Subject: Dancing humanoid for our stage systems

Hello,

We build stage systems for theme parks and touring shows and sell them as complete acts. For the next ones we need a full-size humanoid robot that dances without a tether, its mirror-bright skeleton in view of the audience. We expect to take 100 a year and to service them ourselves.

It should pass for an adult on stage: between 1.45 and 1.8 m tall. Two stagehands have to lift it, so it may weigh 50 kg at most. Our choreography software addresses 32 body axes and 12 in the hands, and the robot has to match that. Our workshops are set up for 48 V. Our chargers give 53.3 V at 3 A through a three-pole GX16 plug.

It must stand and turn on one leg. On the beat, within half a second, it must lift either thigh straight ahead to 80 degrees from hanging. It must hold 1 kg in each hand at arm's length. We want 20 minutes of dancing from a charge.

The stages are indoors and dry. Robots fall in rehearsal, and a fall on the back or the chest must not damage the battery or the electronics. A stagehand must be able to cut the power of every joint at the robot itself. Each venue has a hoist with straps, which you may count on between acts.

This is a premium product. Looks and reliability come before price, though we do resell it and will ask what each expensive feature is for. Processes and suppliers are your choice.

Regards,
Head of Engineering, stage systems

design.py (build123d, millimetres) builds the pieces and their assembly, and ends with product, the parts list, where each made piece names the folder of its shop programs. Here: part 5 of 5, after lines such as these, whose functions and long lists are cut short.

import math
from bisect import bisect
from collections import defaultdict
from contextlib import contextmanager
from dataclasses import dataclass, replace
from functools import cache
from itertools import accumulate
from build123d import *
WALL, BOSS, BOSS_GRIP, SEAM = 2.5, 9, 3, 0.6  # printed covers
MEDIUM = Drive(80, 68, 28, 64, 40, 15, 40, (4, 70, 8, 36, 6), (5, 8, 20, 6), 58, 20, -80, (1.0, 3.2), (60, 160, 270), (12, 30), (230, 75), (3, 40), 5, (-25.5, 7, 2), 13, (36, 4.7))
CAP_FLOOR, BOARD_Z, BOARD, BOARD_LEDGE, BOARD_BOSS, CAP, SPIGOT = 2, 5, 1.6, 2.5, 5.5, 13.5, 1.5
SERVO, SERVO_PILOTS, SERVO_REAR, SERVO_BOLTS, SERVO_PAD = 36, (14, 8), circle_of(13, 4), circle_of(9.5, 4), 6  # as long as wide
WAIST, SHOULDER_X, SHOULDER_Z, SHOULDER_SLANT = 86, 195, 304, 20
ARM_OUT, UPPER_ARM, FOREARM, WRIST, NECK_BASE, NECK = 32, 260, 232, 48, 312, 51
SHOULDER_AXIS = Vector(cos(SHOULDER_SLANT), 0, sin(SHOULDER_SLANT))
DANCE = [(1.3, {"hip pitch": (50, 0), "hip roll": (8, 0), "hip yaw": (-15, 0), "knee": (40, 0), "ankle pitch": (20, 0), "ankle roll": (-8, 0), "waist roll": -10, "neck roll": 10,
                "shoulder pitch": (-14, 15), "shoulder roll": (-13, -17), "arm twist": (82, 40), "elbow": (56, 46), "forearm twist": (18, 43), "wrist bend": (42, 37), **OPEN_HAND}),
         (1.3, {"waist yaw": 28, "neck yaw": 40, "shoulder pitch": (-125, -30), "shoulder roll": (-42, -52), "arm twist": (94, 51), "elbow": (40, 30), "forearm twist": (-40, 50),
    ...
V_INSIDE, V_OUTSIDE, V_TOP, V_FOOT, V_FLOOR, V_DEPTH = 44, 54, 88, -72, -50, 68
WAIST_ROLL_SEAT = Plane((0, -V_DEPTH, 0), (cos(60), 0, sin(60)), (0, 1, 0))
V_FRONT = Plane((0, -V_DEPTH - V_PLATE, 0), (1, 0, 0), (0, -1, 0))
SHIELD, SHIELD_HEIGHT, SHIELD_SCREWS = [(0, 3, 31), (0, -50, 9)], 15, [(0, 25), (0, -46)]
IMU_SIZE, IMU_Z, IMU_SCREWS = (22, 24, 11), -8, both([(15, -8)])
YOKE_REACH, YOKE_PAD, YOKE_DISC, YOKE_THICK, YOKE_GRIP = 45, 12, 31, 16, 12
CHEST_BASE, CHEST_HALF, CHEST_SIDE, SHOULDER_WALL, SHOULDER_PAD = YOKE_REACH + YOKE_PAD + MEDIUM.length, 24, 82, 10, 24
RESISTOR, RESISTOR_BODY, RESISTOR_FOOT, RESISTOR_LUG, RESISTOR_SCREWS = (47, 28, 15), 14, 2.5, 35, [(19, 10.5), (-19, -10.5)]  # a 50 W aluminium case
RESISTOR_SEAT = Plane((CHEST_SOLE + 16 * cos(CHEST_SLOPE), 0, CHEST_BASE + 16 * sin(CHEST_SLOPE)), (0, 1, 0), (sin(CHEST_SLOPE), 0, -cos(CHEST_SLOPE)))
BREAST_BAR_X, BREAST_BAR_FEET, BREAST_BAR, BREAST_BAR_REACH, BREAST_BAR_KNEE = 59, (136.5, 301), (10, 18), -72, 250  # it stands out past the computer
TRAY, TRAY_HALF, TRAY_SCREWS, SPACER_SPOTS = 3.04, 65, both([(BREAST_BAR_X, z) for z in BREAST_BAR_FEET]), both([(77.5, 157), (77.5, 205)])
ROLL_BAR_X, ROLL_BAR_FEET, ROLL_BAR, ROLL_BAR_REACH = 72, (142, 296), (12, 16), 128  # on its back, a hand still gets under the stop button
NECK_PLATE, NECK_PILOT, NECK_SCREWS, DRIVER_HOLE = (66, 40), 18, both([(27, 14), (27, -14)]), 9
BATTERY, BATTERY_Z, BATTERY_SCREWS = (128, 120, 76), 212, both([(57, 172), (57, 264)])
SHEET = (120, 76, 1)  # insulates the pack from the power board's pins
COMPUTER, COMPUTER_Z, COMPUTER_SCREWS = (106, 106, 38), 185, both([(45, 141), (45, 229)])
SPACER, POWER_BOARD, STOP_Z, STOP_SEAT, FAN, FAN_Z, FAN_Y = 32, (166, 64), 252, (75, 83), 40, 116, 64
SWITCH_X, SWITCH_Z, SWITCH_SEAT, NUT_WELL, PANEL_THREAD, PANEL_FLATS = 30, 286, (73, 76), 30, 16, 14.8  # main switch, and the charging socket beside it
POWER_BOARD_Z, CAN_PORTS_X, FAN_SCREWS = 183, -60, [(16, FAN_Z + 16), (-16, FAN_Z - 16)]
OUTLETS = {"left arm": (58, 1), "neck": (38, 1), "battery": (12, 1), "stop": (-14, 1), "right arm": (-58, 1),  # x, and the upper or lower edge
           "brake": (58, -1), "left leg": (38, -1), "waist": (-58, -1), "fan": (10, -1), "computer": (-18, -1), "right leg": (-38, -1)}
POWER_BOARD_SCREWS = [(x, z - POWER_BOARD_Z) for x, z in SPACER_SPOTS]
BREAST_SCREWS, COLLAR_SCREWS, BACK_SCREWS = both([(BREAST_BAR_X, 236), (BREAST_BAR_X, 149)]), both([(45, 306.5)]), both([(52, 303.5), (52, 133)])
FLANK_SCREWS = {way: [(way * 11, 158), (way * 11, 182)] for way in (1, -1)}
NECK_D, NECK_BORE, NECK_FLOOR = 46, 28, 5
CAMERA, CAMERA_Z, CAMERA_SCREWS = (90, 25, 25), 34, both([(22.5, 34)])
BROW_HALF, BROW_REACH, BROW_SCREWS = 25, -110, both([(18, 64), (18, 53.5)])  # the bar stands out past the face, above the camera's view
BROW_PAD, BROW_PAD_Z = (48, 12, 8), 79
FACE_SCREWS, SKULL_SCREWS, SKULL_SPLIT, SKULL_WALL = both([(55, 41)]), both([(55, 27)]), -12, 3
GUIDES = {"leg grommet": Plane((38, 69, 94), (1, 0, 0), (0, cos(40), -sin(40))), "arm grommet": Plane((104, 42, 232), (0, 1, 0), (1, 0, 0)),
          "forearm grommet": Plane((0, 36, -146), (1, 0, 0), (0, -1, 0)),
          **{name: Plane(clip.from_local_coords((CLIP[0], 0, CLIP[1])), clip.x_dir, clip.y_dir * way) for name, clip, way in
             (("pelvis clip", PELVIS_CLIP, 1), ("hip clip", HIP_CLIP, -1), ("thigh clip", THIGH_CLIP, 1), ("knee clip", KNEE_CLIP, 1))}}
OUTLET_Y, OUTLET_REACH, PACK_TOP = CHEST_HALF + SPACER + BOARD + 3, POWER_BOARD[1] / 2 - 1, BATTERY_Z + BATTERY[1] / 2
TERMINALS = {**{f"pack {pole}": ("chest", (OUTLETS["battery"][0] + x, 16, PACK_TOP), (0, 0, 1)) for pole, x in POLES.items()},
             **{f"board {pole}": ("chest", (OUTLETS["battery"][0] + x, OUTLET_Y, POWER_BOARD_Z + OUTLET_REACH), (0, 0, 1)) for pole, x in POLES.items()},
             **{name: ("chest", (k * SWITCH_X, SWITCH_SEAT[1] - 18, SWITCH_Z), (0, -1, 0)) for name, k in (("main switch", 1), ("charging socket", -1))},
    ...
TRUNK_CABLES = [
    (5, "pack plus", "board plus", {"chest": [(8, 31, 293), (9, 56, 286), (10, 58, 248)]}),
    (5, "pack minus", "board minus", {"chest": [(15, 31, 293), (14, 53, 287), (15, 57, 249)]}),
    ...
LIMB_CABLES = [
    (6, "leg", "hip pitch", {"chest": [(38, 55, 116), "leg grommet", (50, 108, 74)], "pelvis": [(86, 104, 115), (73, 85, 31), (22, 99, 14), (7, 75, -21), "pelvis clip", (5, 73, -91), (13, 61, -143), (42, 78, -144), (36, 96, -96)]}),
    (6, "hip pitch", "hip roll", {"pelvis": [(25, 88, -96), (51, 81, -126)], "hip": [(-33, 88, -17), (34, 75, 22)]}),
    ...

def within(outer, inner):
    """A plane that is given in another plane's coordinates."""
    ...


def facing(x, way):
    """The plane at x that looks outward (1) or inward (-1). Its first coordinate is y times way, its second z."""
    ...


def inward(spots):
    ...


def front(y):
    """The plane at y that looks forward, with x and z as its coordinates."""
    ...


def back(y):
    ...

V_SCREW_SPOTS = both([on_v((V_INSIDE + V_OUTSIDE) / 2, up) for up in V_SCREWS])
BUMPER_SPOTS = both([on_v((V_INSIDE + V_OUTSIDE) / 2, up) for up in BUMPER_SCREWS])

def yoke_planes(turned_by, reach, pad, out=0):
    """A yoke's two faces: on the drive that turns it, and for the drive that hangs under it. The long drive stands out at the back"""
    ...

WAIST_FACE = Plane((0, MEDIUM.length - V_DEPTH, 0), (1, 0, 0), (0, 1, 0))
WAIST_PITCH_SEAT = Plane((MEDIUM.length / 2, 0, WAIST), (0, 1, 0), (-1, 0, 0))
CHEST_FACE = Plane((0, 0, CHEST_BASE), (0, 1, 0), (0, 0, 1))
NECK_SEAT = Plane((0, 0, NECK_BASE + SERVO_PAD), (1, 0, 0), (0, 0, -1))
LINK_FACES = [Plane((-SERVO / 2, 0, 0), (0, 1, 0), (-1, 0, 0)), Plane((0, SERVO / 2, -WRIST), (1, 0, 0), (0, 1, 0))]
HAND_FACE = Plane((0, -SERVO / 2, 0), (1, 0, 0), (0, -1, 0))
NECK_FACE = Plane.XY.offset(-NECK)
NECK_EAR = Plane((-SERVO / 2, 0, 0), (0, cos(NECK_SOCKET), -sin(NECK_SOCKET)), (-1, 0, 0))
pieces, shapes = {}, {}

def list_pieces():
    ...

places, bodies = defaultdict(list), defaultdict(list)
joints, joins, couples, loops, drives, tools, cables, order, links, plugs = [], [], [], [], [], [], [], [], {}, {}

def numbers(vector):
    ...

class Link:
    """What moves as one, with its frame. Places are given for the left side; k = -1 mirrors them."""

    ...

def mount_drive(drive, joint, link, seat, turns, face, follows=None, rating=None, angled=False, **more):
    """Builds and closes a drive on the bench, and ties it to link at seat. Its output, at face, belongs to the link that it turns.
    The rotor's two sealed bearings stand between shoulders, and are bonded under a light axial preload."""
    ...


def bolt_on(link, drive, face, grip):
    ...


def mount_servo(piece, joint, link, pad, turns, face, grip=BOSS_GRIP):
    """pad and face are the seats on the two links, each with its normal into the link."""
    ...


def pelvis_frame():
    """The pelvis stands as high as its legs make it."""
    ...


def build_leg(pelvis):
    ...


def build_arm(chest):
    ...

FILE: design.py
def build_head(chest):
    neck = chest.hinge("neck yaw", "neck", (0, 0, NECK_BASE + SERVO_PAD + SERVO + NECK), (0, 0, 1))
    link = neck.hinge("neck pitch", "neck link", (0, 0, 0), (1, 0, 0))
    head = link.hinge("neck roll", "head", (0, 0, WRIST), (0, 1, 0))
    link_at = Plane((0, 0, 0), (-1, 0, 0), (0, 0, -1))
    pitch_face, roll_pad = (within(link_at, plane) for plane in LINK_FACES)
    with chest.group("neck base", (0, 0, 1), 20):
        chest.fit("Neck plate")
        mount_servo("Neck servo", "neck yaw", chest, NECK_SEAT, neck, NECK_FACE)
    chest.screw(4, 12, Plane.XY.offset(NECK_BASE), NECK_SCREWS, SERVO_PAD)
    neck.fit("Neck column")
    neck.screw(3, 10, NECK_FACE, SERVO_BOLTS, NECK_FLOOR, 70)
    mount_servo("Neck servo", "neck pitch", neck, NECK_EAR, link, pitch_face)
    link.fit("Servo link left", link_at, (1, 0, 0), 45)
    link.screw(3, 8, pitch_face, SERVO_BOLTS, BOSS_GRIP)
    mount_servo("Neck servo", "neck roll", link, roll_pad, head, HAND_FACE)
    head.fit("Head plate", way=(0, -1, 0))
    head.screw(3, 8, HAND_FACE, SERVO_BOLTS, BOSS_GRIP)
    head.fit("Camera", within(front(-SERVO / 2 - SERVO_PAD), Plane((0, CAMERA_Z, 0))))
    head.screw(3, 10, back(-SERVO / 2), CAMERA_SCREWS)
    head.cover("Face", front(-SERVO / 2 - SERVO_PAD), FACE_SCREWS, travel=90)
    with head.group("brow bar", (0, -1, 0), 100):
        bar = head.fit("Brow bar", way=(0, -1, 0))
        joins.append([head.fit("Brow pad", within(front(BROW_REACH), Plane((0, BROW_PAD_Z, 0))), travel=10), bar, "glue"])
    head.screw(4, 12, back(-SERVO / 2 - SERVO_PAD), BROW_SCREWS, SERVO_PAD)
    head.cover("Skull back", back(-SERVO / 2), SKULL_SCREWS, travel=90)


def build_chest(chest):
    tray, rear = front(-CHEST_HALF), back(CHEST_HALF)
    with chest.group("tray", (0, -1, 0), 110):
        chest.fit("Tray", tray)
        chest.fit("Computer", within(tray, Plane((0, COMPUTER_Z, TRAY))))
        chest.screw(3, 8, back(-CHEST_HALF), COMPUTER_SCREWS)
        pack = chest.fit("Battery", within(back(-CHEST_HALF), Plane((0, BATTERY_Z, 0))))
        chest.screw(3, 8, tray, BATTERY_SCREWS, TRAY)
        joins.append([chest.fit("Insulating sheet", within(back(BATTERY[2] - CHEST_HALF), Plane((0, BATTERY_Z - (BATTERY[1] - SHEET[1]) / 2 - 2, 0))), travel=10), pack, "glue"])
    for x in (BREAST_BAR_X, -BREAST_BAR_X):
        chest.fit("Breast bar", Plane((x, 0, 0)), (0, -1, 0), 50)
    chest.screw(3, 16, tray, TRAY_SCREWS, TRAY + 7, 30)
    chest.fit("Brake resistor", RESISTOR_SEAT, travel=20)
    chest.screw(3, 8, RESISTOR_SEAT, RESISTOR_SCREWS, RESISTOR_FOOT, RESISTOR[2])
    chest.several("Board spacer", rear, SPACER_SPOTS, 10)
    board_at = within(rear, Plane((0, POWER_BOARD_Z, SPACER)))
    chest.fit("Power board", board_at)
    chest.screw(3, 8, board_at, POWER_BOARD_SCREWS, BOARD)
    for x in (ROLL_BAR_X, -ROLL_BAR_X):
        chest.fit("Roll bar", Plane((x, 0, 0)), (0, 1, 0))
        chest.screw(6, 60, tray, [(x, z) for z in ROLL_BAR_FEET])


def close_chest(chest):
    for side in ("left", "right"):
        chest.on(side).cover("Front flank", facing(CHEST_SIDE, 1), FLANK_SCREWS[-1], travel=100, way=Vector(0.4, -1, 0.1).normalized())
        chest.on(side).fit("Rear flank", way=SHOULDER_AXIS, travel=13, then=(20, 100, 0))
        chest.on(side).screw(3, 8, facing(CHEST_SIDE, 1), FLANK_SCREWS[1], BOSS_GRIP)
    with chest.group("back", (0, 1, 0), 80):
        chest.fit("Back plate")
        for piece, x, z, (inside, outside) in (("Stop button", 0, STOP_Z, STOP_SEAT), ("Main switch", SWITCH_X, SWITCH_Z, SWITCH_SEAT), ("Charging socket", -SWITCH_X, SWITCH_Z, SWITCH_SEAT)):
            chest.fit(piece, Plane((x, outside, z), (1, 0, 0), (0, 1, 0)))
            chest.fit("Panel nut", Plane((x, inside, z), z_dir=(0, -1, 0)))
        chest.fit("Fan", within(front(FAN_Y), Plane((0, FAN_Z, 0))))
        chest.several("Fan screw", front(FAN_Y - 10), inward(FAN_SCREWS), 18)
    chest.screw(3, 8, back(CHEST_HALF), BACK_SCREWS, BOSS_GRIP)
    for side in ("left", "right"):
        for grommet in ("leg grommet", "arm grommet"):
            chest.on(side).fit(grommet.capitalize(), GUIDES[grommet], travel=10)
    chest.cover("Collar", front(-CHEST_HALF), COLLAR_SCREWS, travel=80)
    chest.cover("Breast plate", front(BREAST_BAR_REACH), BREAST_SCREWS, travel=90)


def terminal(side, name, coming):
    """Where a cable ends: a link, a spot, and the way out of the plug. A twin plug takes the coming cable beside the going one."""
    own = f"{side} {name}".strip()
    if own in OUTLETS:
        x, edge = OUTLETS[own]
        return links["chest"], (x, OUTLET_Y, POWER_BOARD_Z + edge * OUTLET_REACH), (0, 0, edge)
    if name in TERMINALS:
        body, spot, way = TERMINALS[name]
        return link_of(side, body), spot, way
    plane, link, apart = plugs[own]
    return link, plane.origin + plane.x_dir * (apart if coming else -apart), plane.z_dir


def link_of(side, body):
    return links.get(f"{side} {body}") or links[body].on(side)


def lay_cable(side, d, start, end, route):
    """At a free spot a cable's direction is midway between those from the spot before and to the spot after it."""
    (first, source, out), (last, sink, into) = terminal(side, start, False), terminal(side, end, True)
    between = [(link_of(side, body), *((GUIDES[spot].origin, GUIDES[spot].z_dir) if spot in GUIDES else (spot, None))) for body, spots in route.items() for spot in spots]
    stops = [(first, source, out), *between, (last, sink, -Vector(into))]
    points = [link.point(spot) for link, spot, _ in stops]
    runs = [(b - a).normalized() for a, b in zip(points, points[1:])]
    ways = [runs[k - 1] + runs[k] if way is None else link.way(way) for k, (link, _, way) in enumerate(stops)]
    cables.append({"d": d, "finish": "black rubber", "through": [[link.body, numbers(point), numbers(way.normalized())] for (link, *_), point, way in zip(stops, points, ways)]})


def build():
    pelvis = links["pelvis"] = Link("pelvis", pelvis_frame())
    cross = pelvis.hinge("waist roll", "waist cross", (0, 0, 0), (0, 1, 0))
    yoke = cross.hinge("waist pitch", "waist yoke", (0, 0, WAIST), (1, 0, 0))
    chest = yoke.hinge("waist yaw", "chest", (0, 0, 0), (0, 0, 1))
    pelvis.fit("Pelvis")
    with pelvis.group("pelvis front", (0, -1, 0), 80):
        pelvis.fit("Pelvis plate")
        mount_drive(MEDIUM, "waist roll", pelvis, WAIST_ROLL_SEAT, cross, WAIST_FACE)
    pelvis.screw(4, 10, front(-V_DEPTH), V_SCREW_SPOTS, 4)
    pelvis.fit("Inertial unit", V_FRONT)
    pelvis.screw(2, 6, V_FRONT, IMU_SCREWS, 2)
    pelvis.cover("Pelvis shield", V_FRONT, SHIELD_SCREWS, V_FRONT, 20)
    cross.fit("Waist cross", way=(0, 1, 0))
    bolt_on(cross, MEDIUM, WAIST_FACE, 4)
    yoke_at = Plane((0, 0, 0), (0, -1, 0), (0, 0, -1))
    face, seat = (within(yoke_at, plane) for plane in yoke_planes(MEDIUM, YOKE_REACH, YOKE_PAD))
    mount_drive(MEDIUM, "waist pitch", cross, WAIST_PITCH_SEAT, yoke, face)
    yoke.fit("Waist yoke", yoke_at, (-1, 0, 0), 20)
    bolt_on(yoke, MEDIUM, face, YOKE_GRIP)
    mount_drive(MEDIUM, "waist yaw", yoke, seat, chest, CHEST_FACE)
    chest.fit("Chest frame")
    bolt_on(chest, MEDIUM, CHEST_FACE, 8)
    for side in ("left", "right"):
        build_leg(pelvis.on(side))
    pelvis.fit("Pelvis bumper", back(V_DEPTH))
    pelvis.screw(4, 12, back(V_DEPTH), BUMPER_SPOTS, 4)
    build_head(chest)
    for side in ("left", "right"):
        build_arm(chest.on(side))
    build_chest(chest)
    close_chest(chest)
    for side, routes in (("", TRUNK_CABLES), ("left", LIMB_CABLES), ("right", LIMB_CABLES)):
        for route in routes:
            lay_cable(side, *route)


def figure(angles):
    """One figure of the dance, joint by joint."""
    move = {drive["joint"]: 0 for drive in drives}
    for joint, angle in angles.items():
        move |= dict(zip((f"left {joint}", f"right {joint}"), angle)) if isinstance(angle, tuple) else {joint: angle}
    return move


def copies(piece):
    return [place * shapes[piece] for place in places[piece]]


if __name__ == "__main__":
    list_pieces()
    build()
    assembly = Compound(children=[
        *copies("Drive housing 134"),  # Drive housing 134
        *copies("Motor shaft 134"),  # Motor shaft 134
        *copies("Stator 134"),  # Stator 134
        *copies("Rotor 134"),  # Rotor 134
        *copies("Reducer case 134"),  # Reducer case 134
        *copies("Reducer race 134"),  # Reducer race 134
        *copies("Reducer cover 134"),  # Reducer cover 134
        *copies("Reducer output 134"),  # Reducer output 134
        *copies("Reducer input 134"),  # Reducer input 134
        *copies("Encoder stem 134"),  # Encoder stem 134
        *copies("Dowel 4x50"),  # Dowel 4x50
        *copies("Drive cap 134"),  # Drive cap 134
        *copies("Driver board 134"),  # Driver board 134
        *copies("Motor bearing outer 134"),  # Motor bearing outer 134
        *copies("Motor bearing inner 134"),  # Motor bearing inner 134
        *copies("Encoder ring 134"),  # Encoder ring 134
        *copies("Bus socket 134"),  # Bus socket 134
        *copies("Phase socket 134"),  # Phase socket 134
        *copies("Drive housing 80"),  # Drive housing 80
        *copies("Motor shaft 80"),  # Motor shaft 80
        *copies("Stator 80"),  # Stator 80
        *copies("Rotor 80"),  # Rotor 80
        *copies("Reducer case 80"),  # Reducer case 80
        *copies("Reducer race 80"),  # Reducer race 80
        *copies("Reducer cover 80"),  # Reducer cover 80
        *copies("Reducer output 80"),  # Reducer output 80
        *copies("Reducer input 80"),  # Reducer input 80
        *copies("Encoder stem 80"),  # Encoder stem 80
        *copies("Drive cap 80"),  # Drive cap 80
        *copies("Driver board 80"),  # Driver board 80
        *copies("Motor bearing outer 80"),  # Motor bearing outer 80
        *copies("Motor bearing inner 80"),  # Motor bearing inner 80
        *copies("Encoder ring 80"),  # Encoder ring 80
        *copies("Bus socket 80"),  # Bus socket 80
        *copies("Phase socket 80"),  # Phase socket 80
        *copies("Drive housing 80 long"),  # Drive housing 80 long
        *copies("Motor shaft 80 long"),  # Motor shaft 80 long
        *copies("Stator 80 long"),  # Stator 80 long
        *copies("Rotor 80 long"),  # Rotor 80 long
        *copies("Reducer case 80 long"),  # Reducer case 80 long
        *copies("Reducer race 80 long"),  # Reducer race 80 long
        *copies("Reducer cover 80 long"),  # Reducer cover 80 long
        *copies("Reducer output 80 long"),  # Reducer output 80 long
        *copies("Reducer input 80 long"),  # Reducer input 80 long
        *copies("Encoder stem 80 long"),  # Encoder stem 80 long
        *copies("Dowel 4x55"),  # Dowel 4x55
        *copies("Drive housing 64"),  # Drive housing 64
        *copies("Motor shaft 64"),  # Motor shaft 64
        *copies("Stator 64"),  # Stator 64
        *copies("Rotor 64"),  # Rotor 64
        *copies("Reducer case 64"),  # Reducer case 64
        *copies("Reducer race 64"),  # Reducer race 64
        *copies("Reducer cover 64"),  # Reducer cover 64
        *copies("Reducer output 64"),  # Reducer output 64
        *copies("Reducer input 64"),  # Reducer input 64
        *copies("Encoder stem 64"),  # Encoder stem 64
        *copies("Dowel 4x45"),  # Dowel 4x45
        *copies("Drive cap 64"),  # Drive cap 64
        *copies("Driver board 64"),  # Driver board 64
        *copies("Motor bearing outer 64"),  # Motor bearing outer 64
        *copies("Motor bearing inner 64"),  # Motor bearing inner 64
        *copies("Encoder ring 64"),  # Encoder ring 64
        *copies("Bus socket 64"),  # Bus socket 64
        *copies("Phase socket 64"),  # Phase socket 64
        *copies("Drive housing 52"),  # Drive housing 52
        *copies("Motor shaft 52"),  # Motor shaft 52
        *copies("Stator 52"),  # Stator 52
        *copies("Rotor 52"),  # Rotor 52
        *copies("Reducer case 52"),  # Reducer case 52
        *copies("Reducer race 52"),  # Reducer race 52
        *copies("Reducer cover 52"),  # Reducer cover 52
        *copies("Reducer output 52"),  # Reducer output 52
        *copies("Reducer input 52"),  # Reducer input 52
        *copies("Encoder stem 52"),  # Encoder stem 52
        *copies("Dowel 4x40"),  # Dowel 4x40
        *copies("Drive cap 52"),  # Drive cap 52
        *copies("Driver board 52"),  # Driver board 52
        *copies("Motor bearing outer 52"),  # Motor bearing outer 52
        *copies("Motor bearing inner 52"),  # Motor bearing inner 52
        *copies("Encoder ring 52"),  # Encoder ring 52
        *copies("Bus socket 52"),  # Bus socket 52
        *copies("Phase socket 52"),  # Phase socket 52
        *copies("Pelvis"),  # Pelvis
        *copies("Pelvis plate"),  # Pelvis plate
        *copies("Knee rod"),  # Knee rod
        *copies("Ankle crank"),  # Ankle crank
        *copies("Foot frame"),  # Foot frame
        *copies("Waist cross"),  # Waist cross
        *copies("Shoulder bracket"),  # Shoulder bracket
        *copies("Arm tube"),  # Arm tube
        *copies("Elbow fork"),  # Elbow fork
        *copies("Elbow yoke"),  # Elbow yoke
        *copies("Forearm"),  # Forearm
        *copies("Wrist cuff"),  # Wrist cuff
        *copies("Head plate"),  # Head plate
        *copies("Hip yoke"),  # Hip yoke
        *copies("Waist yoke"),  # Waist yoke
        *copies("Hip bracket left"),  # Hip bracket left
        *copies("Hip bracket right"),  # Hip bracket right
        *copies("Thigh left"),  # Thigh left
        *copies("Thigh right"),  # Thigh right
        *copies("Knee crank left"),  # Knee crank left
        *copies("Knee crank right"),  # Knee crank right
        *copies("Shank left"),  # Shank left
        *copies("Shank right"),  # Shank right
        *copies("Shoulder yoke left"),  # Shoulder yoke left
        *copies("Shoulder yoke right"),  # Shoulder yoke right
        *copies("Servo link left"),  # Servo link left
        *copies("Servo link right"),  # Servo link right
        *copies("Palm left"),  # Palm left
        *copies("Palm right"),  # Palm right
        *copies("Breast plate"),  # Breast plate
        *copies("Collar"),  # Collar
        *copies("Back plate"),  # Back plate
        *copies("Ankle drive cover"),  # Ankle drive cover
        *copies("Hip guard"),  # Hip guard
        *copies("Pelvis shield"),  # Pelvis shield
        *copies("Pelvis bumper"),  # Pelvis bumper
        *copies("Fingertip"),  # Fingertip
        *copies("Front flank left"),  # Front flank left
        *copies("Front flank right"),  # Front flank right
        *copies("Rear flank left"),  # Rear flank left
        *copies("Rear flank right"),  # Rear flank right
        *copies("Thigh inner cover left"),  # Thigh inner cover left
        *copies("Thigh inner cover right"),  # Thigh inner cover right
        *copies("Thigh outer cover left"),  # Thigh outer cover left
        *copies("Thigh outer cover right"),  # Thigh outer cover right
        *copies("Hand back left"),  # Hand back left
        *copies("Hand back right"),  # Hand back right
        *copies("Palm pad left"),  # Palm pad left
        *copies("Palm pad right"),  # Palm pad right
        *copies("Forearm shell outer"),  # Forearm shell outer
        *copies("Forearm shell inner"),  # Forearm shell inner
        *copies("Face"),  # Face
        *copies("Skull back"),  # Skull back
        *copies("Foot shell"),  # Foot shell
        *copies("Sole"),  # Sole
        *copies("Brow pad"),  # Brow pad
        *copies("Thigh hub"),  # Thigh hub
        *copies("Chest frame"),  # Chest frame
        *copies("Roll bar"),  # Roll bar
        *copies("Breast bar"),  # Breast bar
        *copies("Brow bar"),  # Brow bar
        *copies("Neck plate"),  # Neck plate
        *copies("Neck column"),  # Neck column
        *copies("Proximal"),  # Proximal
        *copies("Thumb base"),  # Thumb base
        *copies("Knee pin"),  # Knee pin
        *copies("Crank pin"),  # Crank pin
        *copies("Tray"),  # Tray
        *copies("Insulating sheet"),  # Insulating sheet
        *copies("Finger link"),  # Finger link
        *copies("Ankle pin"),  # Ankle pin
        *copies("Ankle cross"),  # Ankle cross
        *copies("Roll pin"),  # Roll pin
        *copies("Ankle rod long"),  # Ankle rod long
        *copies("Ankle rod short"),  # Ankle rod short
        *copies("Finger pin"),  # Finger pin
        *copies("Link pin"),  # Link pin
        *copies("Power board"),  # Power board
        *copies("Hand board"),  # Hand board
        *copies("Knee bearing inner"),  # Knee bearing inner
        *copies("Knee bearing outer"),  # Knee bearing outer
        *copies("Hub pin"),  # Hub pin
        *copies("Thrust washer"),  # Thrust washer
        *copies("Knee washer"),  # Knee washer
        *copies("Knee screw"),  # Knee screw
        *copies("Crank screw"),  # Crank screw
        *copies("Heel bolt"),  # Heel bolt
        *copies("Keeper screw"),  # Keeper screw
        *copies("Finger screw"),  # Finger screw
        *copies("Needle bearing"),  # Needle bearing
        *copies("Pitch bush"),  # Pitch bush
        *copies("Pitch washer"),  # Pitch washer
        *copies("Roll bush"),  # Roll bush
        *copies("Roll washer"),  # Roll washer
        *copies("Roll pin clip"),  # Roll pin clip
        *copies("Set screw"),  # Set screw
        *copies("Rod end"),  # Rod end
        *copies("Rod ball"),  # Rod ball
        *copies("Heel rod end"),  # Heel rod end
        *copies("Heel ball"),  # Heel ball
        *copies("Lock nut"),  # Lock nut
        *copies("Wrist servo"),  # Wrist servo
        *copies("Neck servo"),  # Neck servo
        *copies("Servo output"),  # Servo output
        *copies("Finger motor"),  # Finger motor
        *copies("Finger output"),  # Finger output
        *copies("Foot screw"),  # Foot screw
        *copies("Fan screw"),  # Fan screw
        *copies("Bus plug"),  # Bus plug
        *copies("Angled plug"),  # Angled plug
        *copies("Battery"),  # Battery
        *copies("Computer"),  # Computer
        *copies("Camera"),  # Camera
        *copies("Inertial unit"),  # Inertial unit
        *copies("Brake resistor"),  # Brake resistor
        *copies("Board spacer"),  # Board spacer
        *copies("Stop button"),  # Stop button
        *copies("Main switch"),  # Main switch
        *copies("Charging socket"),  # Charging socket
        *copies("Panel nut"),  # Panel nut
        *copies("Leg grommet"),  # Leg grommet
        *copies("Arm grommet"),  # Arm grommet
        *copies("Forearm grommet"),  # Forearm grommet
        *copies("Cable clip"),  # Cable clip
        *copies("Clip spacer"),  # Clip spacer
        *copies("Fan"),  # Fan
        *copies("Screw M2x6"),  # Screw M2x6
        *copies("Screw M3x40"),  # Screw M3x40
        *copies("Screw M4x70"),  # Screw M4x70
        *copies("Screw M4x10"),  # Screw M4x10
        *copies("Screw M3x8"),  # Screw M3x8
        *copies("Screw M5x12"),  # Screw M5x12
        *copies("Screw M5x20"),  # Screw M5x20
        *copies("Screw M5x16"),  # Screw M5x16
        *copies("Screw M4x45"),  # Screw M4x45
        *copies("Screw M5x65"),  # Screw M5x65
        *copies("Screw M6x16"),  # Screw M6x16
        *copies("Screw M3x50"),  # Screw M3x50
        *copies("Screw M4x80"),  # Screw M4x80
        *copies("Screw M5x14"),  # Screw M5x14
        *copies("Screw M6x30"),  # Screw M6x30
        *copies("Screw M6x12"),  # Screw M6x12
        *copies("Screw M3x60"),  # Screw M3x60
        *copies("Screw M3x14"),  # Screw M3x14
        *copies("Screw M3x6"),  # Screw M3x6
        *copies("Screw M4x12"),  # Screw M4x12
        *copies("Screw M3x10"),  # Screw M3x10
        *copies("Screw M4x16"),  # Screw M4x16
        *copies("Screw M3x35"),  # Screw M3x35
        *copies("Screw M3x55"),  # Screw M3x55
        *copies("Screw M3x16"),  # Screw M3x16
        *copies("Screw M6x60"),  # Screw M6x60
    ])
    product = {
        "name": "Dancing humanoid",
        "yearly": 100,
        "pieces": pieces, "bodies": dict(bodies), "joins": joins, "joints": joints, "loops": loops, "couples": couples, "drives": drives, "tools": tools,
        "balances": True,
        # Rails. Pack: 13S3P, 48 V, 60 A, by two leads of 6 mm2 to a 60 A fuse on the power board. The main switch turns the pack's protection board on;
        #   the charging socket, 53.3 V (4.1 V a cell) 3 A, goes to its charging port. Drive bus: 48 V, 60 A, behind two switches in series, each of three MOSFETs
        #   with a driver that only its own loop holds on, through a contact of the stop button and one of the radio stop's receiver. 24 V: converter ahead of them behind a 3 A fuse, for computer, fan and that receiver.
        #   5 V, 0.9 A: each USB port of the computer. 9 V, 3 A: converter on each hand board. 8 V, 0.3 A and 3.3 V: on each driver board. All on the bus bears 100 V, the 24 V and 9 V converters by a guard that opens at 57 V.
        # Braking: a chopper on the drives' side of the switches puts the brake resistor, 2.2 ohms and 1340 W, across the bus from 54.4 V down to 53.8 V,
        #   through a 15 A fuse and 2 x 1.5 mm2 in PTFE. The bus itself feeds it when the protection board or the stop is open. The chest frame takes the heat.
        # Each of the six outlets has its fuse and starts a chain of 48 V and a CAN pair, from twin plug to twin plug; a plug's contacts bear only its own drive's peak current.
        # The peaks don't come together: the controller holds each chain to its fuse and the whole to 60 A.
        # A CAN pair ends in 120 ohms on the power board, and in 120 ohms behind a jumper in the last drive.
        #   legs, 30 A fuse, 2 x 2.5 mm2 in PTFE: hip pitch (30 A), hip roll, hip yaw (12 A), knee (30 A), ankle pitch, ankle roll (10 A)
        #   waist, 15 A fuse, 2 x 1.5 mm2 in PTFE: yaw, pitch, roll (12 A)
        #   arms, 10 A fuse, 2 x 1.5 mm2 in PTFE: shoulder pitch, shoulder roll (10 A), arm twist, elbow, forearm twist (5 A); on by 2 x 0.75 mm2 to hand board and both wrist servos (1 A)
        #   neck, 5 A fuse, 2 x 0.75 mm2: yaw, pitch and roll servos (1 A)
        # A stator's three pins plug into the driver board in its cap, whose bridges bear 80, 30, 20 or 10 A in a phase and which carries both encoders; a servo has its own driver.
        # In hips, knees and waist two more pins bring the board the winding's thermistor: the controller ends a figure before the winding is too hot.
        # Finger motors and their angle sensors: six bridges and six inputs of the hand board, by a loom that branches in the palm
        # No axis has a brake: before it is switched off, the robot is hung from its stand by its two roll bars. After a fall it is stopped by radio or by the button.
        #   When the bus goes dead, the driver boards of legs and waist short their windings through their own bridges, on a stored charge.
        # Stop button: the power board's two loops. The hand-held radio stop's receiver, on that board, has a contact in each. Fan and computer: its 24 V sockets; a second cable brings the computer the six CAN pairs. Camera and inertial unit: USB.
        "cables": cables,
        "order": order,
        "show": [{"move": figure(angles), "seconds": seconds} for seconds, angles in DANCE],
        "spec": {"grams": 50000, "volts": 48},
    }
